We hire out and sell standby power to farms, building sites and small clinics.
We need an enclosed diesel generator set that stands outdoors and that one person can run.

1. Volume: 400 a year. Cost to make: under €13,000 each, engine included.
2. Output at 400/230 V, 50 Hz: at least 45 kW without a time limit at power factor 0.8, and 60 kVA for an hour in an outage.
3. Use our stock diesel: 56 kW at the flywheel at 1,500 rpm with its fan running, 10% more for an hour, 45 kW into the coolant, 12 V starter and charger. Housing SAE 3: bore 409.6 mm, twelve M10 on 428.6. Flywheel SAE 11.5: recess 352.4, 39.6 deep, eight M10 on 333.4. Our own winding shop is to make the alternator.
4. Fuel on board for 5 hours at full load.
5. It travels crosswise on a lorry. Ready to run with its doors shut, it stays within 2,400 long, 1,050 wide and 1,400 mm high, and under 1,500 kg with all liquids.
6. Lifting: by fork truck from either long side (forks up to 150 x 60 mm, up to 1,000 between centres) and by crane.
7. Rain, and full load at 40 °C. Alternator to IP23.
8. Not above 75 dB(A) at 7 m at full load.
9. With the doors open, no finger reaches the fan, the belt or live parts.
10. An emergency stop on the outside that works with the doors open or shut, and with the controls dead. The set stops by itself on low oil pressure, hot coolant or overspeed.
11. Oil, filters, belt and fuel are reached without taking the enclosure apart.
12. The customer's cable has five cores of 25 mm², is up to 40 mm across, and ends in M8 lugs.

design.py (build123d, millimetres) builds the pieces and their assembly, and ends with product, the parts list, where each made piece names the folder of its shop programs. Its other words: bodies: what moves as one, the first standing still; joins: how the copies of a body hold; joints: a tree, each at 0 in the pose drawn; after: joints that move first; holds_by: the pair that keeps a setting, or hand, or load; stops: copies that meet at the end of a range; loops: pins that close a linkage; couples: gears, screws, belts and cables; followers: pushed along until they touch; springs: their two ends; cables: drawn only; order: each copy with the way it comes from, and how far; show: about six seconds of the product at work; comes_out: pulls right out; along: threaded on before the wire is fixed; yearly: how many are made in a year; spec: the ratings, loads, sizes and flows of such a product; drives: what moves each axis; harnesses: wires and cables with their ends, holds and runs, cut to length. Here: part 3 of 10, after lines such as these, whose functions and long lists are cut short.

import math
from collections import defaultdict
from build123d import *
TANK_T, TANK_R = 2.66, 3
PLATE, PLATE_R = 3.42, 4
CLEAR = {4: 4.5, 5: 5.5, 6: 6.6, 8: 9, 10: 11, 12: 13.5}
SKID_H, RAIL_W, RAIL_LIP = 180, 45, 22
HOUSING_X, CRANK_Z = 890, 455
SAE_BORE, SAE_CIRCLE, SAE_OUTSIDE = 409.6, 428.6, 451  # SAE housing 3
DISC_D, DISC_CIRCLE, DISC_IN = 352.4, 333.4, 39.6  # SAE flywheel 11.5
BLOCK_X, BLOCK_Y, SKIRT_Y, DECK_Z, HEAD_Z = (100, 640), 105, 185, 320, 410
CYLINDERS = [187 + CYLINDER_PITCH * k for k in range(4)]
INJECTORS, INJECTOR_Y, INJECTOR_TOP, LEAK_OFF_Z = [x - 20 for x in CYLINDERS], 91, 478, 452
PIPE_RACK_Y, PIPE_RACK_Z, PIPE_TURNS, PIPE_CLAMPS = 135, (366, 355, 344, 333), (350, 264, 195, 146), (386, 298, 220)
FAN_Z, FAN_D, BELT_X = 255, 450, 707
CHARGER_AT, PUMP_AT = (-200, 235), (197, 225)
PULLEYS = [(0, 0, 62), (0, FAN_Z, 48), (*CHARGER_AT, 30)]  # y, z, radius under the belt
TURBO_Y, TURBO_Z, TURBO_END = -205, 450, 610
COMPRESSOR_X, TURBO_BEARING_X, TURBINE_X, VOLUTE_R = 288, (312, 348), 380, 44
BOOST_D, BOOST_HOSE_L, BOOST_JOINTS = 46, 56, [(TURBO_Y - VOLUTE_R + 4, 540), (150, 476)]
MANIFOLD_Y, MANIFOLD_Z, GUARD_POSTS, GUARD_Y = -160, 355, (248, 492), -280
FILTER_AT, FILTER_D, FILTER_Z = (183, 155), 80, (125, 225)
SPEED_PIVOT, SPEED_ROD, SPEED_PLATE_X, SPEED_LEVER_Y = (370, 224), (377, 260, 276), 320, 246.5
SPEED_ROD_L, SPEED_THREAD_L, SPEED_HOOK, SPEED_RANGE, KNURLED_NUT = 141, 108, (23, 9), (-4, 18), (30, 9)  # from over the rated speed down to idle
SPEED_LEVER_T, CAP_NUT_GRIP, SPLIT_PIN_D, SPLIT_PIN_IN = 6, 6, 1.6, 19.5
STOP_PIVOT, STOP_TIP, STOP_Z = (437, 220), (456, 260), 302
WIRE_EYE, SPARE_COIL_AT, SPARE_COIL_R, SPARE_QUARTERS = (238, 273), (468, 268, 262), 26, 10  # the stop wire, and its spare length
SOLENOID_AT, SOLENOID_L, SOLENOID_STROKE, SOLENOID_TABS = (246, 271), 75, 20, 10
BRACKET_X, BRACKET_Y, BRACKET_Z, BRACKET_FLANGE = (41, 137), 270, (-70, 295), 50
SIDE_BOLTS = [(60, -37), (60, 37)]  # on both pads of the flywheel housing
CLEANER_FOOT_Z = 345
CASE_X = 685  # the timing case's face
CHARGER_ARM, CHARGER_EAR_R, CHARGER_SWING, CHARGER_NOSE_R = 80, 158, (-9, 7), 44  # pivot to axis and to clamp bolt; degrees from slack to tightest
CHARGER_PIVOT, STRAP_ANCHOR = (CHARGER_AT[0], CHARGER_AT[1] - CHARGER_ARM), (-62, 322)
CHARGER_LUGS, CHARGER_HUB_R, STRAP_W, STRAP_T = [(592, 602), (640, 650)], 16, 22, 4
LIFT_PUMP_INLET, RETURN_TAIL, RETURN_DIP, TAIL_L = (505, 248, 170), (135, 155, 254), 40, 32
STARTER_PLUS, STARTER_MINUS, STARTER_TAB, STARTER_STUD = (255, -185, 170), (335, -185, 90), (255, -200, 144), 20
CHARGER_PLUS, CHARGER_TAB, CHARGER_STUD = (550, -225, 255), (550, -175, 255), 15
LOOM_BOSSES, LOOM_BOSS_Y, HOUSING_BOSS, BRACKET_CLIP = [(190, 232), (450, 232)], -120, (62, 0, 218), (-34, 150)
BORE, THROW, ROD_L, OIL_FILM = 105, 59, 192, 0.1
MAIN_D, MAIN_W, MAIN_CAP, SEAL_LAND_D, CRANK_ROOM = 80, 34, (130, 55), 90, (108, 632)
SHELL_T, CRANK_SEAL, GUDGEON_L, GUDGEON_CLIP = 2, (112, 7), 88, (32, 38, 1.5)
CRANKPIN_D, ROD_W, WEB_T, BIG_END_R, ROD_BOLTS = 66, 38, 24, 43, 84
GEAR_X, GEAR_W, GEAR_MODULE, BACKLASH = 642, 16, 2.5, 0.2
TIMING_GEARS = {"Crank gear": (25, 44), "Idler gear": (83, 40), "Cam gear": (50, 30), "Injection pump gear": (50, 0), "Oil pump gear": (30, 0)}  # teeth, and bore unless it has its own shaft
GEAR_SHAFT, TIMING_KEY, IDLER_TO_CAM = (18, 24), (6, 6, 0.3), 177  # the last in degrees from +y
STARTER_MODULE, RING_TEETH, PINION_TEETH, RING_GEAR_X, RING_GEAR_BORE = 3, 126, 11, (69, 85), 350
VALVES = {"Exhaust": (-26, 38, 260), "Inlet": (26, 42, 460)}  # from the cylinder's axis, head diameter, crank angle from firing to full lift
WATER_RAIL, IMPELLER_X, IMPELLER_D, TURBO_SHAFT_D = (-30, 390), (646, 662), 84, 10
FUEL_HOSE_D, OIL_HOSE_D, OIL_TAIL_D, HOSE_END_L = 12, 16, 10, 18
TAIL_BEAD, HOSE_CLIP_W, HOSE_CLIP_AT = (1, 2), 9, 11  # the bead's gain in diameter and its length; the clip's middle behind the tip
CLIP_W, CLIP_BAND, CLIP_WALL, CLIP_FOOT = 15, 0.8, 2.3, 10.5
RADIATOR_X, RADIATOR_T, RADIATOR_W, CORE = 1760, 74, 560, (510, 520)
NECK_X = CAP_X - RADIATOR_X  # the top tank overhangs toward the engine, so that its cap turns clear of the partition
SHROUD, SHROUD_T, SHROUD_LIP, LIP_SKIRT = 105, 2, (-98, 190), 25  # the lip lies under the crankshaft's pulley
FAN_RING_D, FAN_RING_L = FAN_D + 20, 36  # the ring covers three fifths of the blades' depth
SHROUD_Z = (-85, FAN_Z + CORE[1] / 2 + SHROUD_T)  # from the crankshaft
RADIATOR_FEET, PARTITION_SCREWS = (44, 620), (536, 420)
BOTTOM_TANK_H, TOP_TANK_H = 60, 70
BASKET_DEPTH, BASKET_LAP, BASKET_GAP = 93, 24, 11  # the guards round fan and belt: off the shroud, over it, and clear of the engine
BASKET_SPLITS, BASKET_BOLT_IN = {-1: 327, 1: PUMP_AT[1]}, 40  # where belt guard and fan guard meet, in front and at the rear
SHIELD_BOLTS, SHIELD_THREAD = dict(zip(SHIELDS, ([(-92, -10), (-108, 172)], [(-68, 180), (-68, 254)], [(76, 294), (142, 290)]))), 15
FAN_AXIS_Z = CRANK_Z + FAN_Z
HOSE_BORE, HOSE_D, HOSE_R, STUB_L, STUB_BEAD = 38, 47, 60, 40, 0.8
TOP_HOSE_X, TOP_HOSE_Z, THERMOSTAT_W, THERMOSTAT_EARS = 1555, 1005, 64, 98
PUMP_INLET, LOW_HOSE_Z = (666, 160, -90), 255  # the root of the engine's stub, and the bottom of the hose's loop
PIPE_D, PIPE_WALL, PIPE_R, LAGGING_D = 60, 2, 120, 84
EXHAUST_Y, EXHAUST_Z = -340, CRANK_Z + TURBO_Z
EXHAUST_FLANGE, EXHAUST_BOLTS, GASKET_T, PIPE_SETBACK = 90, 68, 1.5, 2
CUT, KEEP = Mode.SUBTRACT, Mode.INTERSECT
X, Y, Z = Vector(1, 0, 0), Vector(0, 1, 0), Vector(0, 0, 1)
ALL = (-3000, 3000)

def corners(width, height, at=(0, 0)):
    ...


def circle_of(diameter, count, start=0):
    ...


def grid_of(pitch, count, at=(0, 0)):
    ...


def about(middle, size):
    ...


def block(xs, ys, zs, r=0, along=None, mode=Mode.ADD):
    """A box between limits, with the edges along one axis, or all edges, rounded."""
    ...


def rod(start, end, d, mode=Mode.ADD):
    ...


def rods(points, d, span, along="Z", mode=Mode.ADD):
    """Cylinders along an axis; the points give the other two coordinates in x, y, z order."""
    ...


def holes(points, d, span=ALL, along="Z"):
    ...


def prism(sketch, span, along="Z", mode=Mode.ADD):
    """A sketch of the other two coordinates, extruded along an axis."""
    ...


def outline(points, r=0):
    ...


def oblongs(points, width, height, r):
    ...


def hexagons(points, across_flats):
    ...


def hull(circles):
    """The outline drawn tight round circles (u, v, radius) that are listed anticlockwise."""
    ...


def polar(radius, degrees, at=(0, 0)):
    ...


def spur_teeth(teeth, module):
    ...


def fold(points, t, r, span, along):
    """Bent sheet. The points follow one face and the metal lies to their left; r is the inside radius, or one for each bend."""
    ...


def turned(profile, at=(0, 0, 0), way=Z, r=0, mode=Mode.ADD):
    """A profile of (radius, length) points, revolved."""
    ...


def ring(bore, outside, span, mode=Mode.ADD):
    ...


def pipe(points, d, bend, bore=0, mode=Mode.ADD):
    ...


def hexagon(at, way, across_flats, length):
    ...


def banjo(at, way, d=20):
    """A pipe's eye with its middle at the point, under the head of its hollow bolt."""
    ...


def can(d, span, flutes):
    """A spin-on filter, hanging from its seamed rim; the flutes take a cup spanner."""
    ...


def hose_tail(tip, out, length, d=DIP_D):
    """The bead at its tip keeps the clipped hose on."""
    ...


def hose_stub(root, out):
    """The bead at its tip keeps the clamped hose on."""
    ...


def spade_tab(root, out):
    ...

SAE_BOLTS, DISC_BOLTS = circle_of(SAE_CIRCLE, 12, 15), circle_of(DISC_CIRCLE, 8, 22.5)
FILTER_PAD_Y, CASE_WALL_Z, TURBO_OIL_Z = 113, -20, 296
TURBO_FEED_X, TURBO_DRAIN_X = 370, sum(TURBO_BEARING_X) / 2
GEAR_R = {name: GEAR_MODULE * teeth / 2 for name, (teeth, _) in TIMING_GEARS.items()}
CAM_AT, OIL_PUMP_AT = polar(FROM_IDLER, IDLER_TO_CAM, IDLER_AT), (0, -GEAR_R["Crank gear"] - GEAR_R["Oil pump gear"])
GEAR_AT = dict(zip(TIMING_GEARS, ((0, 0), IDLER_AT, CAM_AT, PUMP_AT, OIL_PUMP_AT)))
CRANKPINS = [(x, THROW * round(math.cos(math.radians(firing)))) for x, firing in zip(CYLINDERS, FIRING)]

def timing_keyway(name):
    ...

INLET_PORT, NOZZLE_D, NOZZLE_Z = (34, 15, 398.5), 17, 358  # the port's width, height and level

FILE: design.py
def make_flywheel_housing():
    bore, outside = SAE_BORE / 2, SAE_OUTSIDE / 2
    with BuildPart() as part:
        turned([(bore, 0), (outside, 0), (outside, 24), (212, 28), (212, 100), (50, 100), (50, 90), (200, 90), (200, 12), (bore, 12)], way=X)
        holes(SAE_BOLTS, 10, (0, 21), "X")
        with Locations(*(Rot(angle, 0, 0) * Pos(60, 0, 212) * Rot(0, 6, 0) for angle in (-135, -45, 45, 135, 180))):  # ribs
            Box(74, 10, 12)
        rod((42, 60, 198), (42, 60, 214), 34)  # the plug over the timing marks
        hexagon((42, 60, 214), Z, 17, 5)
        rod(HOUSING_BOSS, Vector(HOUSING_BOSS) - Z * 10, 22)
        rod(HOUSING_BOSS, Vector(HOUSING_BOSS) - Z * 14, 6, CUT)
        rods([STARTER_MINUS[1:]], 56, (60, BLOCK_X[0]), "X")  # the starter pinion's pocket
        holes([(0, 0)], 400, (30, 90), "X")
        holes([STARTER_MINUS[1:]], 44, (66, BLOCK_X[0]), "X")
        for near, far in ((203, BRACKET_Y - TANK_T), (-203, -230)):
            block((47, 85), (near, far), about(0, 110), 8, Axis.Y)
            holes(SIDE_BOLTS, 10, (far, far - math.copysign(22, far)), "Y")
    return part.part


CASE_BOLTS = [polar(80, angle, PUMP_AT) for angle in (-30, 30, 90)] + circle_of(246, 9, 190)[:4] + [(105, 312), polar(80, 175, CAM_AT)]
CASE_LOBES, INLET_D = [(0, 0, 118), (*PUMP_AT, 75), (0, FAN_Z, 64), (*CAM_AT, 75)], 42


def make_timing_case():
    x, y, z = PUMP_INLET
    room = (BLOCK_X[1], GEAR_X + GEAR_W + 2)
    with BuildPart() as part:
        prism(hull(CASE_LOBES), (BLOCK_X[1], CASE_X), "X")
        rods(CASE_BOLTS, 22, (BLOCK_X[1], CASE_X - 20), "X")
        holes(CASE_BOLTS, 20, (CASE_X - 20, CASE_X), "X")
        prism(hexagons(CASE_BOLTS, 13), (CASE_X - 20, CASE_X - 14), "X")
        rods([PUMP_AT], 92, (CASE_X, CASE_X + 4), "X")  # the cover over the injection pump's gear
        prism(hexagons(corners(50, 50, PUMP_AT), 10), (CASE_X, CASE_X + 9), "X")
        prism(hull([(*STRAP_ANCHOR, 12), (0, FAN_Z, 40)]), CHARGER_LUGS[1], "X")  # the lug for the charger's strap
        holes([STRAP_ANCHOR], 8, CHARGER_LUGS[1], "X")
        holes(sum(SHIELD_BOLTS.values(), []), 6, (CASE_X - SHIELD_THREAD, CASE_X), "X")
        block((CASE_X - 20, CASE_X - 2), (0, y), (z, 120))  # web
        rods([(x, y)], INLET_D, (z, 120))  # water pump inlet
        hose_stub(PUMP_INLET, -Z)
        holes([(x, y)], HOSE_BORE - 8, (z, 24))
        for end in ((y, 6, 11), (24, FAN_Z - 28, 18)):  # the water's way to the impeller, in front of the gears
            prism(hull([(y - 12, 90, 18), end]), (room[1] + 3, CASE_X - 7), "X", CUT)
        holes([(0, FAN_Z)], IMPELLER_D + 12, (BLOCK_X[1], IMPELLER_X[1] + 8), "X")
        for name, at in GEAR_AT.items():
            holes([at], 2 * GEAR_R[name] + 10, (GEAR_X - 0.5, room[1]), "X")
            holes([at], 54, room, "X")
        holes([(0, 0)], SEAL_LAND_D + 4, along="X")
        holes([(0, 0)], CRANK_SEAL[0], (CASE_X - CRANK_SEAL[1], CASE_X), "X")
        holes([(0, FAN_Z)], 25, along="X")
    return part.part


def pulley(y, z, r):
    """With a square groove for the belt"""
    turned([(0, -12), (r + 8, -12), (r + 8, -5.7), (r, -5.7), (r, 5.7), (r + 8, 5.7), (r + 8, 12), (0, 12)], (BELT_X, y, z), X)


def make_crankshaft():
    """With its flywheel and its pulley."""
    (seat, back), hub = RING_GEAR_X, GEAR_X + GEAR_W + 1
    land, journal, nose = (SEAL_LAND_D - OIL_FILM) / 2, (MAIN_D - OIL_FILM) / 2, TIMING_GEARS["Crank gear"][1] / 2
    with BuildPart() as part:
        turned([(0, 62), (150, 62), (150, DISC_IN), (DISC_D / 2, DISC_IN), (DISC_D / 2, 30), (192, 30), (192, seat), (RING_GEAR_BORE / 2, seat), (RING_GEAR_BORE / 2, back), (land, back),
                (land, CRANK_ROOM[0]), (journal, CRANK_ROOM[0]), (journal, BLOCK_X[1]), (nose, BLOCK_X[1]), (nose, hub), (land, hub), (land, 685.2), (55, 685.2), (55, BELT_X - 10), (0, BELT_X - 10)], way=X)
        for x, z in CRANKPINS:
            holes([(0, 0)], MAIN_D, about(x, ROD_W), "X")
            rods([(0, z)], CRANKPIN_D - OIL_FILM, about(x, ROD_W), "X")
            side = math.copysign(1, z)
            for middle in about(x, ROD_W + WEB_T):  # webs with their counterweights
                prism(hull([(0, z, 39), (-52 * side, -42 * side, 20), (0, -40 * side, 47), (52 * side, -42 * side, 20)]), about(middle, WEB_T), "X")
        prism(timing_keyway("Crank gear"), (GEAR_X, GEAR_X + GEAR_W), "X", CUT)
        pulley(*PULLEYS[0])
        holes(DISC_BOLTS, 10, (0, DISC_IN + 22), "X")
    return part.part


def make_ring_gear():
    """Shrunk on the flywheel."""
    with BuildPart() as part:
        prism(spur_teeth(RING_TEETH, STARTER_MODULE), RING_GEAR_X, "X")
        holes([(0, 0)], RING_GEAR_BORE, along="X")
    return part.part


def make_water_pump_impeller():
    with BuildPart() as part:
        rods([(0, 0)], IMPELLER_D, (0, 3))
        with BuildSketch():
            Circle(18)
            with PolarLocations(28, 6):
                Rectangle(26, 4, rotation=20)
        extrude(amount=IMPELLER_X[1] - IMPELLER_X[0])
        holes([(0, 0)], 25 - OIL_FILM)
    return part.part


def make_cooling_fan():
    hub = RADIATOR_X - SHROUD + 32 - HOUSING_X
    with BuildPart() as blade:
        prism(outline([(-28, 55), (28, 55), (45, FAN_D / 2 - 4), (-45, FAN_D / 2 - 4)], 10), (-2, 2))
    with BuildPart() as part:
        turned([(0, IMPELLER_X[0]), (12.45, IMPELLER_X[0]), (12.45, 685.2), (30, 685.2), (30, hub - 18), (72, hub - 18), (72, hub + 18), (0, hub + 18)], way=X)
        pulley(0, 0, PULLEYS[1][2])
        add([Pos(hub, 0, 0) * Rot(360 * k / 7, 0, 0) * Rot(0, -62, 0) * blade.part for k in range(7)])  # pitched to blow toward the radiator
    return part.part


def make_fan_belt():
    with BuildPart() as part:
        prism(hull([(y, z, r + 8) for y, z, r in PULLEYS]), about(BELT_X, 11), "X")
        prism(hull(PULLEYS), ALL, "X", CUT)
    return part.part


CHARGER_EAR, STRAP_X = polar(CHARGER_EAR_R, 90, CHARGER_PIVOT), CHARGER_LUGS[1][1]


def make_charging_alternator():
    """It swings on two lugs to set the belt, and its ear is clamped to the slotted strap."""
    y, z = CHARGER_AT
    ties = corners(86, 86, CHARGER_AT)
    with BuildPart() as part:
        turned([(0, 550), (50, 550), (62, 565), (62, 605), (59, 605), (59, 630), (62, 630), (62, 654), (55, 661), (CHARGER_NOSE_R, 661),
                (CHARGER_NOSE_R, CASE_X - 1), (0, CASE_X - 1)], (0, y, z), X)
        with Locations(*(Pos(x, y, z) * Rot(22.5 * k, 0, 0) * Pos(0, 0, 62) for x in (580, 643) for k in range(16) if k % 4 != 2)):  # vents
            Box(18, 9, 16, mode=CUT)
        rods(ties, 13, (595, 640), "X")
        prism(hexagons(ties, 8), (590, 595), "X")
        block((544, 550), about(y, 44), (z - 38, z - 6), 5, Axis.X)  # brushes and regulator
        for span in CHARGER_LUGS:
            prism(hull([(*CHARGER_PIVOT, 13), (y, z, 40)]), span, "X")
        prism(hull([(*CHARGER_EAR, 11), (y, z, 36)]), CHARGER_LUGS[1], "X")
        holes([CHARGER_PIVOT], 10.2, along="X")
        holes([CHARGER_EAR], 8, along="X")
        rod(CHARGER_PLUS, Vector(CHARGER_PLUS) - X * CHARGER_STUD, 6)
        spade_tab(CHARGER_TAB, -X)
        holes([CHARGER_AT], 17, (650, 690), "X")
    return part.part


def make_charger_strap():
    slack, tight = (90 + angle for angle in CHARGER_SWING)
    with BuildLine() as swing:
        CenterArc(CHARGER_PIVOT, CHARGER_EAR_R, slack, tight - slack)
    arm = hull([(*STRAP_ANCHOR, STRAP_W / 2), (*polar(CHARGER_EAR_R, slack, CHARGER_PIVOT), STRAP_W / 2 - 1)])
    with BuildSketch() as strap:
        add(arm)
        SlotArc(swing.edge(), STRAP_W)
        SlotArc(swing.edge(), CLEAR[8], mode=CUT)
    with BuildPart() as part:
        prism(strap.sketch, (STRAP_X, STRAP_X + STRAP_T), "X")
        holes([STRAP_ANCHOR], CLEAR[8], along="X")
    return part.part


def make_charger_pulley():
    with BuildPart() as part:
        turned([(0, 652), (8.45, 652), (8.45, CASE_X - 0.8), (CHARGER_HUB_R, CASE_X - 0.8), (CHARGER_HUB_R, BELT_X), (0, BELT_X)], way=X)
        pulley(0, 0, PULLEYS[2][2])
    return part.part


def make_starter_motor():
    y, z = STARTER_MINUS[1:]
    ears, solenoid = [(y + 44, z + 44), (y - 12, z - 60)], (y, z + 68)
    with BuildPart() as part:
        turned([(0, 100), (44, 100), (44, 140), (47, 145), (47, 165), (43, 165), (43, 300), (46, 300), (46, 322), (32, 335), (0, 335)], (0, y, z), X)
        prism(Pos(y, z) * spur_teeth(PINION_TEETH, STARTER_MODULE), (RING_GEAR_X[1] + 2, BLOCK_X[0]), "X")  # drawn back from the ring gear
        for ear in ears:
            prism(hull([(*ear, 13), (y, z, 40)]), (100, 112), "X")
        prism(hexagons(ears, 16), (112, 119), "X")
        prism(hull([(y, z, 34), (*solenoid, 30)]), (125, 160), "X")  # the fork's housing
        turned([(0, 160), (26, 160), (26, 232), (28, 232), (28, 250), (24, 255), (0, 255)], (0, *solenoid), X)
        prism(hexagons([(y - 22, z - 14), (y + 22, z - 14)], 8), (330, 339), "X")  # through bolts
        for stud in (STARTER_PLUS, STARTER_MINUS):
            rod(stud, Vector(stud) + X * STARTER_STUD, 8)
        spade_tab(STARTER_TAB, X)
    return part.part


OIL_FILTER_AT, OIL_FILTER_H, OIL_PAD_Y = (450, -215), 130, -124


def oil_filter_pad(ys):
    block((OIL_FILTER_AT[0] - 25, OIL_FILTER_AT[0] + 50), ys, (102, OIL_FILTER_H + 28), 8, Axis.Y)


def make_oil_filter():
    return can(95, (0, OIL_FILTER_H), 15)


def make_oil_filter_head():
    x, y = OIL_FILTER_AT
    with BuildPart() as part:
        turned([(0, 0), (44, 0), (44, 10), (22, 24), (0, 24)], (x, y, OIL_FILTER_H))
        block(about(x, 40), (y, OIL_PAD_Y), (OIL_FILTER_H + 1, OIL_FILTER_H + 27), 8, Axis.Y)
        oil_filter_pad((OIL_PAD_Y - 12, OIL_PAD_Y))
        prism(hexagons([(x - 10, 116), (x + 36, 116), (x + 36, 144)], 13), (OIL_PAD_Y - 18, OIL_PAD_Y), "Y")
        hexagon((x, y, OIL_FILTER_H + 20), Z, 24, 16)  # relief valve
    return part.part

def make_exhaust_manifold():
    first, last, y, z = CYLINDERS[0], CYLINDERS[-1], MANIFOLD_Y, MANIFOLD_Z
    path = [(first, -BLOCK_Y, z), (first, y, z), (last, y, z), (last, -BLOCK_Y, z)]
    with BuildPart() as part:
        pipe(path, 46, 38)
        rods([(x, z) for x in CYLINDERS[1:3]], 42, (y, -BLOCK_Y), "Y")
        for x in CYLINDERS:
            studs = [(x - 31, z - 17), (x + 31, z + 17)]
            for stud in studs:
                prism(hull([(*stud, 10), (x, z, 26)]), (-BLOCK_Y - 12, -BLOCK_Y), "Y")
            prism(hexagons(studs, 13), (-BLOCK_Y - 20, -BLOCK_Y), "Y")
        block(about(TURBINE_X, 56), (TURBO_Y - 24, y), (z - 20, z + 21), 12, Axis.X)
        block(about(TURBINE_X, 76), about(TURBO_Y, 76), (z + 18, z + 30), 10, Axis.Z)
        for x in GUARD_POSTS:
            turned([(0, 0), (13, 0), (9, y - GUARD_Y), (0, y - GUARD_Y)], (x, y, z), -Y)
        holes([(x, z) for x in GUARD_POSTS], 8, (GUARD_Y, GUARD_Y + 18), "Y")
        pipe(path, 36, 38, mode=CUT)
        holes([(x, z) for x in CYLINDERS[1:3]], 32, (y, -BLOCK_Y), "Y")
        prism(outline([(y, z - 13), (y, z + 13), (TURBO_Y + 16, z + 13), (TURBO_Y + 16, z + 30), (TURBO_Y - 16, z + 30), (TURBO_Y - 16, z - 13)]), about(TURBINE_X, 44), "X", CUT)
    return part.part


ELBOW, ELBOW_D, ELBOW_R = [(x, y, TURBO_Z) for x, y in ((424, TURBO_Y), (458, TURBO_Y), (548, EXHAUST_Y), (582, EXHAUST_Y))], 66, 60


def make_turbocharger():
    """Bearing housing, turbine housing and outlet elbow."""
    axis, foot = Vector(0, TURBO_Y, TURBO_Z), MANIFOLD_Z + 30
    cold, hot = TURBO_BEARING_X
    with BuildPart() as part:
        add(Solid.make_torus(VOLUTE_R - 6, 23, Plane(origin=axis + (TURBINE_X, -3, -1), z_dir=X)))
        turned([(0, cold), (40, cold), (40, cold + 5), (25, cold + 7), (25, hot - 4), (46, hot), (46, hot + 8), (38, hot + 10), (38, 410), (44, 412), (44, 420), (36, ELBOW[0][0]), (0, ELBOW[0][0])], axis, X)
        block(about(TURBO_DRAIN_X, 20), about(TURBO_Y, 26), about(TURBO_Z, 60))  # the oil's way in and out
        block(about(TURBINE_X, 76), about(TURBO_Y, 76), (foot, foot + 10), 10, Axis.Z)
        block(about(TURBINE_X, 38), about(TURBO_Y, 66), (foot, foot + 32), 8, Axis.Z)
        prism(hexagons(corners(58, 58, (TURBINE_X, TURBO_Y)), 12), (foot, foot + 17))
        pipe(ELBOW, ELBOW_D, ELBOW_R)
        rods([(EXHAUST_Y, TURBO_Z)], ELBOW_D + 4, (ELBOW[-1][0], TURBO_END), "X")
        prism(oblongs([(EXHAUST_Y, TURBO_Z)], EXHAUST_FLANGE, EXHAUST_FLANGE, 11), (TURBO_END - 12, TURBO_END), "X")
        holes(corners(EXHAUST_BOLTS, EXHAUST_BOLTS, (EXHAUST_Y, TURBO_Z)), 8, (TURBO_END - 12, TURBO_END), "X")
        pipe([(TURBINE_X - 16, TURBO_Y, TURBO_Z), *ELBOW[1:3], (TURBO_END, EXHAUST_Y, TURBO_Z)], PIPE_D - 4, ELBOW_R, mode=CUT)
        block(about(TURBINE_X, 28), about(TURBO_Y, 32), (foot, TURBO_Z), mode=CUT)
        holes([(TURBO_Y, TURBO_Z)], TURBO_SHAFT_D, (cold, TURBINE_X), "X")
    return part.part


def make_turbo_rotor():
    """Compressor and turbine wheels on one shaft, with flat blades"""
    wheels = [(COMPRESSOR_X + 8.5, -1, 34), (TURBINE_X - 15.5, 1, 27)]  # back face, the way to the nose, radius
    with BuildPart() as part:
        rods([(0, 0)], TURBO_SHAFT_D - OIL_FILM, [back for back, _, _ in wheels])
        for back, out, r in wheels:
            turned([(u, back + out * v) for u, v in ((0, 0), (r, 0), (r, 2), (16, 7), (8, 17), (6, 34), (0, 34))])
            with BuildPart(mode=Mode.PRIVATE) as blade:
                prism(outline([(u, back + out * v) for u, v in ((4, 1), (r - 0.5, 1), (r - 0.5, 9), (24.5, 17), (24.5, 28), (4, 28))]), about(0, 1.2), "Y")
            with PolarLocations(0, 10):
                add(blade.part)
    return part.part


def make_compressor_housing():
    axis, (y, top) = Vector(0, TURBO_Y, TURBO_Z), BOOST_JOINTS[0]
    back = TURBO_BEARING_X[0]
    with BuildPart() as part:
        add(Solid.make_torus(VOLUTE_R, 21, Plane(origin=axis + (COMPRESSOR_X, -2, -2), z_dir=X)))
        turned([(0, 220), (30, 220), (30, 260), (38, 264), (38, 300), (56, 300), (56, back), (0, back)], axis, X)
        turned([(0, 0), (17, 0), (BOOST_D / 2, 30), (BOOST_D / 2, top - 2 - TURBO_Z), (0, top - 2 - TURBO_Z)], (COMPRESSOR_X, y, TURBO_Z))
        turned([(0, 220), (26, 220), (26, COMPRESSOR_X - 9), (54, COMPRESSOR_X - 9), (54, COMPRESSOR_X + 9), (0, COMPRESSOR_X + 9)], axis, X, mode=CUT)
        turned([(0, 4), (13, 4), (BOOST_D / 2 - 3, 32), (BOOST_D / 2 - 3, top - TURBO_Z), (0, top - TURBO_Z)], (COMPRESSOR_X, y, TURBO_Z), mode=CUT)
        holes([(TURBO_Y, TURBO_Z)], TURBO_SHAFT_D, along="X")
    return part.part


def make_turbo_oil_feed():
    top, y = Vector(TURBO_DRAIN_X, TURBO_Y, TURBO_Z + 30), -BLOCK_Y - 12
    with BuildPart() as part:
        pipe([top, top + Z * 36, (top.X, y, top.Z + 36), (TURBO_FEED_X, y, 420), (TURBO_FEED_X, y, TURBO_OIL_Z)], 6, 14)
        hexagon(top, Z, 14, 14)
        rods([(TURBO_FEED_X, TURBO_OIL_Z)], 16, (y + 5, -BLOCK_Y), "Y")
        banjo((TURBO_FEED_X, y, TURBO_OIL_Z), -Y)
    return part.part


def make_turbo_oil_drain():
    x, top = TURBO_DRAIN_X, TURBO_Z - 30
    with BuildPart() as part:
        pipe([(x, TURBO_Y, top), (x, TURBO_Y, TURBO_OIL_Z + 22), (x, -135, TURBO_OIL_Z), (x, -BLOCK_Y, TURBO_OIL_Z)], 16, 26)
        hexagon((x, -BLOCK_Y, TURBO_OIL_Z), -Y, 24, 16)
    return part.part


def make_intake_manifold():
    y, top = BOOST_JOINTS[1]
    with BuildPart() as part:
        block((CYLINDERS[0], CYLINDERS[-1] + 52), about(y, 50), (386, 440), 16)
        rods([(COMPRESSOR_X, y)], BOOST_D, (420, top - 2))
        for x in CYLINDERS:
            block(about(x + 26, 42), (BLOCK_Y, y), (388, HEAD_Z - 1), 7, Axis.Y)
            block(about(x + 26, 72), (BLOCK_Y, BLOCK_Y + 6), (386, HEAD_Z), 10, Axis.Y)
            prism(hexagons(grid_of((56, 0), (2, 1), (x + 26, 398)), 10), (BLOCK_Y, BLOCK_Y + 12), "Y")
        block((CYLINDERS[0] + 4, CYLINDERS[-1] + 48), about(y, 42), (390, 436), 12, mode=CUT)
        holes([(COMPRESSOR_X, y)], BOOST_D - 6, (420, top))
        prism(oblongs([(x + VALVES["Inlet"][0], INLET_PORT[2]) for x in CYLINDERS], *INLET_PORT[:2], 4), (BLOCK_Y, y - 4), "Y", CUT)
    return part.part


def make_boost_pipe():
    (near, start), (far, end) = BOOST_JOINTS
    with BuildPart() as part:
        pipe([(COMPRESSOR_X, *p) for p in ((near, start + 2), (near, start + 82), (far, start + 82), (far, end + 2))], BOOST_D, 50, BOOST_D - 4)
    return part.part


def make_boost_hose():
    return hose(BOOST_D, HOSE_D + 7, BOOST_HOSE_L)


PUMP_OUTLETS = [478 + 30 * k for k in range(4)]
SPEED_SCREWS = [(190, 222), (210, 222)]
GOVERNOR_END, GOVERNOR_SEAM, GOVERNOR_STOPS = 355, 410, [(190, 277), (190, 256), (205, 243)]
PUMP_X, PUMP_W, GALLERY_Z, LIFT_PUMP_OUTLET = (464, 600), 64, 310, (478, 246, 232)


def make_injection_pump():
    """In-line pump with its lift pump and, toward the flywheel, its governor."""
    y, side, bolts = PUMP_AT[0], PUMP_AT[0] + PUMP_W / 2, [(232, 215), (173, 215), (202, 180)]
    lift_x, lift_y, _ = LIFT_PUMP_INLET
    with BuildPart() as part:
        block(PUMP_X, about(y, PUMP_W), (180, 325), 8)
        rods([PUMP_AT], 76, (PUMP_X[1] - 10, BLOCK_X[1]), "X")
        rods([PUMP_AT], 124, (BLOCK_X[1] - 10, BLOCK_X[1]), "X")
        prism(hexagons(corners(72, 72, PUMP_AT), 13), (BLOCK_X[1] - 17, BLOCK_X[1]), "X")
        prism(hexagons([(x, y) for x in PUMP_OUTLETS], 19), (325, 340))  # delivery valves
        rods([(x, y) for x in PUMP_OUTLETS], 12, (340, 348))
        block((PUMP_X[0] + 14, PUMP_X[1] - 30), (y, side + 3), (258, 296), 6, Axis.Y)  # tappet cover
        block((GOVERNOR_END, PUMP_X[0] + 24), (175, 230), (182, 296), 14)
        for x in about(GOVERNOR_SEAM, 6.6):
            block(about(x, 6), (172, 233), (179, 299), 17, Axis.X)
        prism(oblongs([(416, 212)], 66, 15, 7.5), (285, 299.5))
        rods(bolts, 15, (GOVERNOR_SEAM - 8, GOVERNOR_SEAM + 18), "X")
        with Locations(*((GOVERNOR_SEAM + 16, *p) for p in bolts)):
            Sphere(7.3)
        prism(hexagons(bolts, 10), (GOVERNOR_SEAM - 14, GOVERNOR_SEAM), "X")
        rods(GOVERNOR_STOPS, 14, (GOVERNOR_END - 3, GOVERNOR_END + 10), "X")
        block((SPEED_PLATE_X + PLATE, GOVERNOR_END + 10), (180, 220), about(SPEED_SCREWS[0][1], 20), 5, Axis.X)
        holes(SPEED_SCREWS, 6, (SPEED_PLATE_X, SPEED_PLATE_X + 20), "X")
        rods([STOP_PIVOT], 18, (280, STOP_Z - 1.6))
        rods([STOP_PIVOT], 7.9, (280, STOP_Z + 2))
        rods([STOP_PIVOT], 13, (STOP_Z + 1.6, STOP_Z + 3))
        hexagon((*STOP_PIVOT, STOP_Z + 3), Z, 8, 4)
        rods([SPEED_PIVOT], 18, (220, SPEED_LEVER_Y - SPEED_LEVER_T / 2 - 0.1), "Y")
        for coil in (235, 238, 241):  # the speed lever's return spring
            rods([SPEED_PIVOT], 22, about(coil, 2), "Y")
        rod((SPEED_PIVOT[0], 235, SPEED_PIVOT[1] + 10), (SPEED_PIVOT[0] + 20, 235, SPEED_PIVOT[1] + 3), 1.6)
        rods([SPEED_PIVOT], 9.9, (220, SPEED_LEVER_Y + SPEED_LEVER_T / 2 + 1), "Y")
        rods([SPEED_PIVOT], 12, about(SPEED_LEVER_Y + SPEED_LEVER_T / 2 + 0.6, 1), "Y")
        block(about(lift_x, 40), (y, lift_y + 14), (195, 245), 4, Axis.X)
        turned([(0, 240), (10, 240), (10, 280), (4, 280), (4, 286), (13, 286), (13, 296), (0, 298)], (lift_x, lift_y, 0))  # hand primer
        hexagon((lift_x, lift_y, 195), -Z, 17, 6)
        hose_tail(LIFT_PUMP_INLET, -Z, 25)
        holes([PUMP_AT], GEAR_SHAFT[0], (GEAR_X - GEAR_SHAFT[1] - OIL_FILM, BLOCK_X[1]), "X")
    return part.part


def make_governor_cap():
    """Seals a speed or fuel stop, over its lock nut."""
    with BuildPart() as part:
        hexagon((0, 0, 0), Z, 10, 4)
        rods([(0, 0)], 8, (0, 6))
        hexagon((0, 0, 5), Z, 10, 17)
    return part.part


def make_overflow_valve():
    with BuildPart() as part:
        rods([(0, 0)], 14, (0, 6))
        banjo((0, 0, 11), Z)
    return part.part


def make_speed_lever():
    """Its slit end is pinched on the governor's shaft."""
    (x, z), tip, ys = SPEED_PIVOT, SPEED_ROD[::2], about(SPEED_LEVER_Y, SPEED_LEVER_T)
    with BuildPart() as part:
        prism(hull([(x, z, 9), (tip[0], tip[1] + 3, 7.5)]), ys, "Y")
        block(about(x, 19), ys, (z - 15, z + 4), 2, Axis.Y)
        block(about(x, 1.5), ALL, (z - 15, z), mode=CUT)
        rods([(SPEED_LEVER_Y, z - 10)], 4, (x - 10, x + 11), "X")
        hexagon((x - 9.5, SPEED_LEVER_Y, z - 10), -X, 8, 4)
        holes([SPEED_PIVOT], 10, along="Y")
        prism(oblongs([(tip[0], tip[1] + 2.5)], 6.1, 13, 3), ALL, "Y", CUT)
    return part.part


def make_stop_lever():
    with BuildPart() as part:
        prism(hull([(*STOP_PIVOT, 8), (*STOP_TIP, 7)]), about(STOP_Z, 3))
        rods([STOP_TIP], 11, (STOP_Z - 8, STOP_Z + 3))  # the wire's clamp
        hexagon((*STOP_TIP, STOP_Z + 3), Z, 8, 4)
        holes([STOP_PIVOT], 8)
    return part.part


def make_injector():
    """With the crab that holds it in the head, and its leak-off ring."""
    with BuildPart() as part:
        rods([(0, 0)], 19, (HEAD_Z, INJECTOR_TOP - 12))
        rods([(0, 0)], 12, (HEAD_Z, INJECTOR_TOP))
        rods([(0, 0)], NOZZLE_D, (NOZZLE_Z, HEAD_Z))
        block(about(0, 22), about(0, 22), about(LEAK_OFF_Z, 10), 6, Axis.Z)
        prism(hull([(0, 0, 13), (34, 0, 9)]), (HEAD_Z + 12, HEAD_Z + 22))
        rods([(30, 0)], 8, (HEAD_Z, HEAD_Z + 34))
        hexagon((30, 0, HEAD_Z + 22), Z, 13, 8)
    return part.part


def make_injection_pipes():
    """Each runs toward the flywheel and turns back to its injector, so that the four differ less in length."""
    y, rack, back, top = PUMP_AT[0], PIPE_RACK_Y, BLOCK_Y + 13, INJECTOR_TOP + 28
    with BuildPart() as part:
        for start, z, turn, rise, end in zip(PUMP_OUTLETS, PIPE_RACK_Z, PIPE_TURNS, (364, 373, 381, 381), INJECTORS[::-1]):
            pipe([(start, y, 348), (start, y, 376), (start, 165, 376), (start, rack, z), (turn, rack, z), (turn, back, rise), (end, back, rise), (end, back, top),
                  (end, INJECTOR_Y, top), (end, INJECTOR_Y, INJECTOR_TOP)], 6, 8)
            hexagon((start, y, 348), Z, 17, 14)
            hexagon((end, INJECTOR_Y, INJECTOR_TOP), Z, 17, 14)
        for x, upper, lower in zip(PIPE_CLAMPS, PIPE_RACK_Z, PIPE_RACK_Z[1:]):
            block(about(x, 13), about(rack, 9), (lower - 5, upper + 5), 3, Axis.X)
            turned([(0, 0), (4, 0), (4, 6), (2.5, 7.5), (0, 7.5)], (x, rack, (upper + lower) / 2), Y)
    return part.part


def make_leak_off_link():
    return hose(3, 5, CYLINDERS[1] - CYLINDERS[0] - 22)


def make_leak_off_pipe():
    x, y, z = RETURN_TAIL
    with BuildPart() as part:
        pipe([(INJECTORS[0] - 11, INJECTOR_Y, LEAK_OFF_Z), (113, INJECTOR_Y, LEAK_OFF_Z), (113, 110, HEAD_Z + 20), (113, 110, z), (x, y - 32, z), (x, y - 14, z)], 5, 9)
    return part.part


RETURN_WAY = Y.rotate(Axis.X, -RETURN_DIP)
FILTER_PORTS = [(238, 160, 254), (238, 135, 243)]  # in and out


def make_fuel_filter_head():
    (x, y), z = FILTER_AT, RETURN_TAIL[2]
    with BuildPart() as part:
        turned([(0, 0), (36, 0), (36, 8), (30, 14), (14, 20), (0, 20)], (x, y, FILTER_Z[1]))
        block(about(x + 11, 66), (FILTER_PAD_Y, FILTER_PAD_Y + 8), (238, 290), 9, Axis.Y)
        block(about(x + 11, 56), (FILTER_PAD_Y, y), (236, 250))
        for rib in about(x + 11, 22):
            prism(outline([(FILTER_PAD_Y, 245), (y, 245), (y, 256), (FILTER_PAD_Y + 8, 284), (FILTER_PAD_Y, 284)]), about(rib, 4), "X")
        prism(hexagons([(u, 279) for u in about(x + 11, 46)], 13), (FILTER_PAD_Y, FILTER_PAD_Y + 14), "Y")
        for u, v, w in FILTER_PORTS:
            rods([(v, w)], 19, (x, u - 7), "X")
        rods([(y, z)], 18, (RETURN_TAIL[0] + 5, x + 10), "X")
        hexagon((RETURN_TAIL[0] + 8, y, z), X, 19, 16)  # overflow valve
        banjo(RETURN_TAIL, -X)
        rod(RETURN_TAIL, Vector(RETURN_TAIL) - Y * 14, 7)
        hexagon((x + 5, y + 3, z), Z, 9, 22)  # bleed screw
        hose_tail(Vector(RETURN_TAIL) + RETURN_WAY * TAIL_L, RETURN_WAY, TAIL_L - 5)
    return part.part


def make_fuel_filter():
    return can(FILTER_D, FILTER_Z, 14)


def make_fuel_feed_pipe():
    """From the lift pump to the filter."""
    port, (x, y, z) = FILTER_PORTS[0], LIFT_PUMP_OUTLET
    with BuildPart() as part:
        pipe([port, (*port[:2], 150), (330, 200, 138), (448, y, 162), (456, y, z), (x - 6, y, z)], 8, 14)
        banjo(port, X)
        hexagon((x + 7, y, z), -X, 17, 14)
    return part.part


def make_fuel_supply_pipe():
    """From the filter to the injection pump's gallery."""
    port, eye = FILTER_PORTS[1], (PUMP_X[1] - 18, PUMP_AT[0] + PUMP_W / 2 + 7, GALLERY_Z - 3)
    with BuildPart() as part:
        pipe([port, (*port[:2], 150), (330, 186, 136), (eye[0], 205, 150), (*eye[:2], 175), eye], 8, 14)
        banjo(port, X)
        banjo(eye, Y)
    return part.part


# ======== What the set's maker adds to the engine

def make_speed_rod():
    with BuildPart() as part:
        pipe([(0, -SPEED_HOOK[0], 0), (0, 0, 0), (-SPEED_ROD_L, 0, 0)], 6, SPEED_HOOK[1])
        holes([(0, -SPLIT_PIN_IN)], SPLIT_PIN_D)
    return part.part


def make_split_pin():
    """Its legs are bent back round the rod, whose axis is y."""
    leg_d, wrap_r = (SPLIT_PIN_D - 0.2) / 2, 3.35
    with BuildPart() as part:
        with BuildSketch():
            with Locations((wrap_r, 0)):
                Circle(leg_d / 2)
        revolve(axis=Axis.Y, revolution_arc=180)
        rods([(0, 0)], 2 * leg_d, (-3.8, 3.6))
        add(Solid.make_torus(1.1, 0.45, Plane(origin=(0, 0, 4.55), z_dir=Y)))
    return part.part


def make_cap_nut():
    with BuildPart() as part:
        rods([(0, 0)], 9.5, (0, 12))
        fillet(part.edges().group_by(Axis.Z)[-1], 4.7)
        hexagon((0, 0, 0), Z, 10, 4.8)
        holes([(0, 0)], 6, (0, 7.2))
    return part.part


def make_speed_plate():
    """Holds the speed rod between two knurled nuts, and guides the stop wire."""
    with BuildPart() as part:
        prism(hull([(*SPEED_SCREWS[0], 10), (*SPEED_SCREWS[1], 10), (*SPEED_ROD[1:], 15), (*WIRE_EYE, 10)]), (0, PLATE), "X")
        holes(SPEED_SCREWS + [WIRE_EYE], CLEAR[6], along="X")
        holes([SPEED_ROD[1:]], 6.4, along="X")
    return part.part


def make_knurled_nut():
    with BuildPart() as part:
        ring(6, KNURLED_NUT[0], (0, KNURLED_NUT[1]))
        chamfer(part.edges().filter_by(GeomType.CIRCLE).sort_by(SortBy.RADIUS)[-2:], 1)
    return part.part


def make_solenoid_bracket():
    """A channel on the flywheel housing's pad, open toward the engine; y = 0 is its outer face."""
    (x0, x1), (z0, z1), bend = BRACKET_X, BRACKET_Z, TANK_T + TANK_R
    with BuildPart() as part:
        fold([(x1, -BRACKET_FLANGE), (x1, 0), (x0 + bend, 0)], TANK_T, TANK_R, (z0, z1 - bend), "Z")
        fold([(x1 - bend, 0), (x0, 0), (x0, -BRACKET_FLANGE)], TANK_T, TANK_R, (z0, z1 - 50), "Z")
        fold([(0, z0), (0, z1), (-BRACKET_FLANGE, z1)], TANK_T, TANK_R, (x0 + bend, x1 - bend), "X")
        holes(SIDE_BOLTS, CLEAR[10], along="Y")
        holes([(SOLENOID_AT[0] - BRACKET_Y, SOLENOID_AT[1])], 16.5, (x1 - TANK_T, x1), "X")
        holes([BRACKET_CLIP], CLEAR[6], (x0, x0 + TANK_T), "X")
    return part.part


def make_stop_solenoid():
    with BuildPart() as part:
        turned([(0, -SOLENOID_L), (20, -SOLENOID_L), (20, 0), (8, 0), (8, 14), (5, 14), (5, -10 - SOLENOID_STROKE), (0, -10 - SOLENOID_STROKE)])
        for y in about(0, SOLENOID_TABS):
            spade_tab((0, y, -SOLENOID_L), -Z)
    return part.part


def make_solenoid_plunger():
    """With the cap nut that holds the wire's nipple."""
    with BuildPart() as part:
        rods([(0, 0)], 13, (44, 54))
        fillet(part.edges().group_by(Axis.Z)[-1], 5)
        rods([(0, 0)], 9.9, (-10, 42))
        hexagon((0, 0, 38), Z, 14, 7)
    return part.part


def make_solenoid_nut():
    with BuildPart() as part:
        rods([(0, 0)], 28, (0, 2))
        prism(hexagons([(0, 0)], 21), (2, 9))
        holes([(0, 0)], 16)
    return part.part


OIL_SENDER_H, WATER_SENDER_H = 52, 16


def make_oil_pressure_sender():
    with BuildPart() as part:
        turned([(0, -10), (5, -10), (5, 10), (20, 14), (20, 44), (8, 48), (8, OIL_SENDER_H), (0, OIL_SENDER_H)])
        prism(hexagons([(0, 0)], 17), (0, 12))
        spade_tab((0, 0, OIL_SENDER_H), Z)
    return part.part


def make_temperature_sender():
    with BuildPart() as part:
        turned([(0, -26), (4, -26), (4, -12), (8, -12), (8, 0), (6, 0), (6, WATER_SENDER_H), (0, WATER_SENDER_H)])
        prism(hexagons([(0, 0)], 19), (0, 10))
        spade_tab((0, 0, WATER_SENDER_H), Z)
    return part.part


FUSE_STUDS, FUSE_BASE_H, FUSE_STUD_L = grid_of((22, 0), (3, 1), (0, 26)), 16, 10  # battery, controls, stop button


def make_loom_fuse():
    with BuildPart() as part:
        block(about(0, 18), (-9, 12), (0, 3), 3, Axis.Z)
        block(about(0, 64), (10, 34), (0, FUSE_BASE_H), 3, Axis.Z)
        holes([(0, 0)], CLEAR[6])
        rods(FUSE_STUDS, 5, (FUSE_BASE_H, FUSE_BASE_H + FUSE_STUD_L))
    return part.part


VALVE_STEM, VALVE_TAIL = 18, (45, 0, 36)


def make_oil_drain_valve():
    with BuildPart() as part:
        rods([(0, 0)], 18, (-12, 0))
        prism(hexagons([(0, 0)], 24), (0, 46))
        rods([(0, VALVE_STEM)], 6, (0, 17), "Y")
        rods([(0, VALVE_STEM)], 10, (17, 19), "Y")
        hose_tail(VALVE_TAIL, X, VALVE_TAIL[0], OIL_TAIL_D)
        holes([(0, 0)], 10, (-12, 10))
    return part.part


def make_oil_drain_lever():
    with BuildPart() as part:
        prism(hull([(0, VALVE_STEM, 8), (-34, VALVE_STEM, 5)]), (12.1, 16.9), "Y")
        holes([(0, VALVE_STEM)], 6.1, along="Y")
    return part.part


UNION_TAIL, UNION_THREAD = 30, 24


def make_drain_union():
    with BuildPart() as part:
        prism(hexagons([(0, 0)], 22), (0, 8))
        rods([(0, 0)], 16, (-UNION_THREAD, 0))
        hose_tail((0, 0, UNION_TAIL), Z, UNION_TAIL + UNION_THREAD, OIL_TAIL_D)
    return part.part


def make_union_cap():
    with BuildPart() as part:
        prism(hexagons([(0, 0)], 22), (-12, 4))
        holes([(0, 0)], 16, (-12, 0))
    return part.part


def make_hose_end(tail, hose_d):
    """The end of a hose, stretched over the bead of its tail; the tail's tip is at z = 0."""
    with BuildPart() as part:
        ring(tail, hose_d, (-HOSE_END_L, 0))
    return part.part


def make_hose_clip(d):
    with BuildPart() as part:
        ring(d, d + 1.2, about(0, HOSE_CLIP_W))
        block((d / 2 + 0.3, d / 2 + 8), about(0, 13), about(0, HOSE_CLIP_W), 2, Axis.Y)
        hexagon((d / 2 + 4.5, 6, 0), Y, 6, 5)
    return part.part


def clip_axis(d):
    return d / 2 + CLIP_FOOT, 0, d / 2 + CLIP_WALL


def make_p_clip(d):
    """The screw stands on the origin, and the hose or conduit runs along y."""
    x, _, z = clip_axis(d)
    with BuildPart() as part:
        rods([(x, z)], d + 2 * CLIP_WALL, about(0, CLIP_W), "Y")
        block((-CLIP_W / 2, x), about(0, CLIP_W), (0, 2 * CLIP_BAND))
        holes([(x, z)], d, along="Y")
        holes([(0, 0)], CLEAR[6])
    return part.part


CLEANER_BOLTS = [(47, -200), (77, -200)]


def make_air_cleaner_bracket():
    """In the engine's x and z; y = 0 lies on the housing's pad."""
    top, bend = CLEANER_FOOT_Z, PLATE + PLATE_R
    with BuildPart() as part:
        fold([(98, -28), (98, 0), (26, 0), (26, -28)], PLATE, PLATE_R, (-55, top - bend), "Z")
        fold([(55, top), (-PLATE, top), (-PLATE, 0)], PLATE, PLATE_R, (26 + bend, 98 - bend), "X")
        holes(SIDE_BOLTS, CLEAR[10], along="Y")
        holes([(x, y + 230) for x, y in CLEANER_BOLTS], CLEAR[8] + 1)
    return part.part


CLEANER_R, CLEANER_X, CLEANER_LID = 90, (-150, 112), 65
ELEMENT_SEAL, ELEMENT_X = (90, 120, 6), (CLEANER_X[0] - CLEANER_LID + 4, CLEANER_X[1] - 8)  # the cover squeezes the seal by a third


def make_air_cleaner():
    """Air whirls in round the element, and leaves through its middle."""
    r, (mouth, end) = CLEANER_R, CLEANER_X
    axis, inlet = (0, TURBO_Y, TURBO_Z), [(-20, TURBO_Z + 30)]
    with BuildPart() as part:
        turned([(0, mouth), (r, mouth), (r, end - 12), (r - 12, end), (30, end), (30, 160), (0, 160)], axis, X)
        for x in (-105, -90, -75, 30, 88):
            rods([axis[1:]], 2 * r + 5, (x, x + 5), "X")
        block((32, 92), about(TURBO_Y, 66), (CLEANER_FOOT_Z, 372))
        rods(inlet, 70, (TURBO_Y, TURBO_Y + 140), "Y")
        holes(inlet, 64, (TURBO_Y, TURBO_Y + 140), "Y")
        turned([(0, mouth), (r - 3, mouth), (r - 3, end - 14), (r - 13, end - 4), (26, end - 4), (26, 160), (0, 160)], axis, X, mode=CUT)
        holes(CLEANER_BOLTS, 8, (CLEANER_FOOT_Z, CLEANER_FOOT_Z + 15))
    return part.part


def make_air_cleaner_cover():
    r = CLEANER_R
    with BuildPart() as part:
        turned([(0, -CLEANER_LID), (r - 10, -CLEANER_LID), (r + 4, 15 - CLEANER_LID), (r + 4, 15), (r, 15), (r, 0), (r - 3, 0), (r - 3, 15 - CLEANER_LID), (r - 13, 4 - CLEANER_LID), (0, 4 - CLEANER_LID)])
        for side in (-1, 1):  # clips
            block(about(0, 14), (side * (r + 1), side * (r + 9)), (-25, 25), 3, Axis.X)
        turned([(0, 0), (15, 0), (15, 16), (5, 34), (0, 34)], (-r, 0, -22), -X)  # dust valve
    return part.part


def make_air_filter_element():
    """Pleated paper between two end caps."""
    length = ELEMENT_X[1] - ELEMENT_X[0]
    with BuildPart() as part:
        prism(outline([p for pleat in zip(circle_of(134, 36), circle_of(96, 36, 5)) for p in pleat]), (0, length))
        for span in ((0, 14), (length - 14, length)):
            rods([(0, 0)], 138, span)
        holes([(0, 0)], 84, (14, length))
    return part.part


def hose(bore, outside, length):
    with BuildPart() as part:
        ring(bore, outside, (0, length))
    return part.part


def make_intake_hose():
    return hose(60, 70, 130)


LOW_STUBS = [Vector(PUMP_INLET) + (HOUSING_X, 0, CRANK_Z), Vector(RADIATOR_X, PUMP_INLET[1], FAN_AXIS_Z - CORE[1] / 2 - BOTTOM_TANK_H)]


def make_bottom_hose():
    """A loop under both stubs, which lets the engine shake and pulls off downward."""
    first, last = (stub - LOW_STUBS[0] - Z * 3 for stub in LOW_STUBS)
    low = LOW_HOSE_Z - LOW_STUBS[0].Z
    with BuildPart() as part:
        pipe([first, (first.X, 0, low), (last.X, 0, low), last], HOSE_D, HOSE_R, HOSE_BORE)
    return part.part


def make_top_hose():
    with BuildPart() as part:
        pipe([(0, 0, -120), (0, 0, 0), (137, 0, 0)], HOSE_D, HOSE_R, HOSE_BORE)
    return part.part


def make_hose_clamp(d):
    with BuildPart() as part:
        ring(d, d + 1.6, (-6, 6))
        block((d / 2 + 0.4, d / 2 + 10), about(0, 22), (-6, 6), 3, Axis.Y)
    return part.part


# ======== Radiator, bought, about the middle of its feet

CORE_Z = about(FAN_AXIS_Z - SKID_H, CORE[1])
NECK_D, NECK_TOP = 42, CORE_Z[1] + 110
OVERFLOW_TIP, OVERFLOW_CLIPS = (NECK_X, 52, NECK_TOP - 20), [(-16, 720), (-16, 320)]
CORE_T, TUBE_PITCH, TUBES, HEADER_T = 58, 12, 41, 6
FIN_W, FIN_T, FIN_PITCH, FIN_CREST, FIN_FOLDS = 8, 0.2, 6, 1.5, 84
DRAIN_COCK_AT, DRAIN_COCK_D, DRAIN_COCK_THREAD = (0, 210, CORE_Z[0] - BOTTOM_TANK_H), 12, 10
BASKET = Plane(origin=(-SHROUD - BASKET_DEPTH, 0, CRANK_Z - SKID_H), x_dir=Y, z_dir=X)  # the guards' back, on the crankshaft's axis
SHROUD_NUT_L = 10


def basket_bolts(side, end):
    """The seats on the shroud of one guard: two bolts in the side wall of a lower guard or the top wall of an upper one, and one in the other."""
    half, split, depth = side * RADIATOR_W / 2, BASKET_SPLITS[side], BASKET_DEPTH + BASKET_LAP / 2
    up = math.copysign(1, end - split)
    on_side = [split + up * BASKET_BOLT_IN] + [end + BASKET_BOLT_IN] * (up < 0)
    on_end = [half - side * BASKET_BOLT_IN] + [side * 2 * BASKET_BOLT_IN] * (up > 0)
    return [Plane((half, v, depth), z_dir=X * side) for v in on_side] + [Plane((u, end, depth), z_dir=Y * up) for u in on_end]


SHROUD_NUTS = [[BASKET.from_local_coords(seat.origin - seat.z_dir * depth) for depth in (0, SHROUD_NUT_L)] for side in (-1, 1) for end in SHROUD_Z for seat in basket_bolts(side, end)]


def make_radiator():
    xs, middle = about(0, RADIATOR_T), FAN_AXIS_Z - SKID_H
    top, (floor, roof) = CORE_Z[1] + TOP_TANK_H, (z + CRANK_Z - SKID_H for z in SHROUD_Z)
    lip = HOUSING_X + CASE_X + BASKET_GAP - RADIATOR_X
    with BuildPart() as part:
        block(xs, about(0, RADIATOR_W), (0, top))
        block((xs[0] + NECK_X, 0), about(0, RADIATOR_W), (CORE_Z[1], top))
        fillet(part.edges().filter_by(Axis.Y).group_by(Axis.Z)[-1], 12)
        block(xs, about(0, RADIATOR_W - 10), (0, CORE_Z[0] - BOTTOM_TANK_H), mode=CUT)
        block((-SHROUD, xs[0]), about(0, RADIATOR_W), (floor, roof))
        block((SHROUD_T - SHROUD, xs[0]), about(0, RADIATOR_W - 2 * SHROUD_T), (floor + SHROUD_T, CORE_Z[0] - SHROUD_T), mode=CUT)
        block((lip, -SHROUD), SHROUD_LIP, (floor, floor + SHROUD_T))
        block((lip, lip + SHROUD_T), about(0, 2 * SHROUD_LIP[0]), (floor - LIP_SKIRT, floor))
        block((SHROUD_T - SHROUD, xs[1]), about(0, CORE[0]), CORE_Z, mode=CUT)
        rods([(0, middle)], FAN_RING_D + 2 * SHROUD_T, (-SHROUD, FAN_RING_L - SHROUD), "X")
        holes([(0, middle)], FAN_RING_D, (-SHROUD, 0), "X")
        for side in (-1, 1):
            block(xs, (side * (RADIATOR_W / 2 - 5), side * (RADIATOR_FEET[1] / 2 + 20)), (0, 5))
        holes(corners(*RADIATOR_FEET), CLEAR[8] + 1, (0, 5))
        for mouth, foot in SHROUD_NUTS:
            rod(mouth, foot, 12)
            rod(mouth, foot + (foot - mouth) / 2, 6, CUT)
        holes(corners(*PARTITION_SCREWS, (0, middle)), 8, (xs[1] - 18, xs[1]), "X")
        hose_stub((xs[0] + NECK_X, 0, TOP_HOSE_Z - SKID_H), -X)
        hose_stub((0, PUMP_INLET[1], CORE_Z[0] - BOTTOM_TANK_H), -Z)
        rods([(NECK_X, 0)], NECK_D, (top, NECK_TOP))
        hose_tail(OVERFLOW_TIP, Y, 40)
        holes([(NECK_X, 0)], NECK_D - 10, (top - 10, NECK_TOP))
        block((NECK_X + 2 - CORE_T / 2, 0), about(0, CORE[0] - 6), (CORE_Z[1] + 3, top - 3), mode=CUT)
        for span in ((CORE_Z[0] - 57, CORE_Z[0]), (CORE_Z[1], top - 3)):  # the two tanks
            block(about(0, CORE_T - 4), about(0, CORE[0] - 6), span, mode=CUT)
        holes(OVERFLOW_CLIPS, 6, (RADIATOR_W / 2 - 14, RADIATOR_W / 2), "Y")
        rod(DRAIN_COCK_AT, Vector(DRAIN_COCK_AT) + Z * DRAIN_COCK_THREAD, 20)
        holes([DRAIN_COCK_AT[:2]], DRAIN_COCK_D, (DRAIN_COCK_AT[2], CORE_Z[0]))
    return part.part


def make_radiator_core():
    """Flat tubes between two header plates."""
    with BuildPart() as part:
        block(about(0, CORE_T), about(0, CORE[0]), CORE_Z)
        with Locations((0, 0, sum(CORE_Z) / 2)):
            with GridLocations(0, TUBE_PITCH, 1, TUBES + 1):
                Box(CORE_T, FIN_W, CORE[1] - 2 * HEADER_T, mode=CUT)
            with GridLocations(0, TUBE_PITCH, 1, TUBES):
                Box(CORE_T - 6, 3, CORE[1], mode=CUT)
    return part.part


def make_radiator_fin():
    folds = [((k % 2 - 0.5) * (FIN_W - FIN_T), z) for k, (_, crest) in enumerate(grid_of((0, FIN_PITCH), (1, FIN_FOLDS))) for z in about(crest, FIN_CREST)]
    with BuildPart() as part:
        prism(outline([(y + FIN_T / 2, z) for y, z in folds] + [(y - FIN_T / 2, z) for y, z in folds[::-1]]), about(0, CORE_T), "X")
    return part.part


def make_radiator_drain_cock():
    with BuildPart() as part:
        turned([(0, DRAIN_COCK_THREAD), (DRAIN_COCK_D / 2, DRAIN_COCK_THREAD), (DRAIN_COCK_D / 2, -24), (3, -24), (3, -34), (0, -34)])
        hexagon((0, 0, 0), -Z, 17, 7)
        prism(oblongs([(0, -34)], 30, 10, 4), about(0, 3), "Y")
        hose_tail((0, 24, -16), Y, 21)
        holes([(0, 0)], 7, (-20, DRAIN_COCK_THREAD))
    return part.part


def make_radiator_cap():
    with BuildPart() as part:
        rods([(0, 0)], 60, (-8, 12))
        prism(oblongs([(0, 0)], 22, 84, 10), (8, 12))
        holes([(0, 0)], NECK_D, (-8, 0))
    return part.part
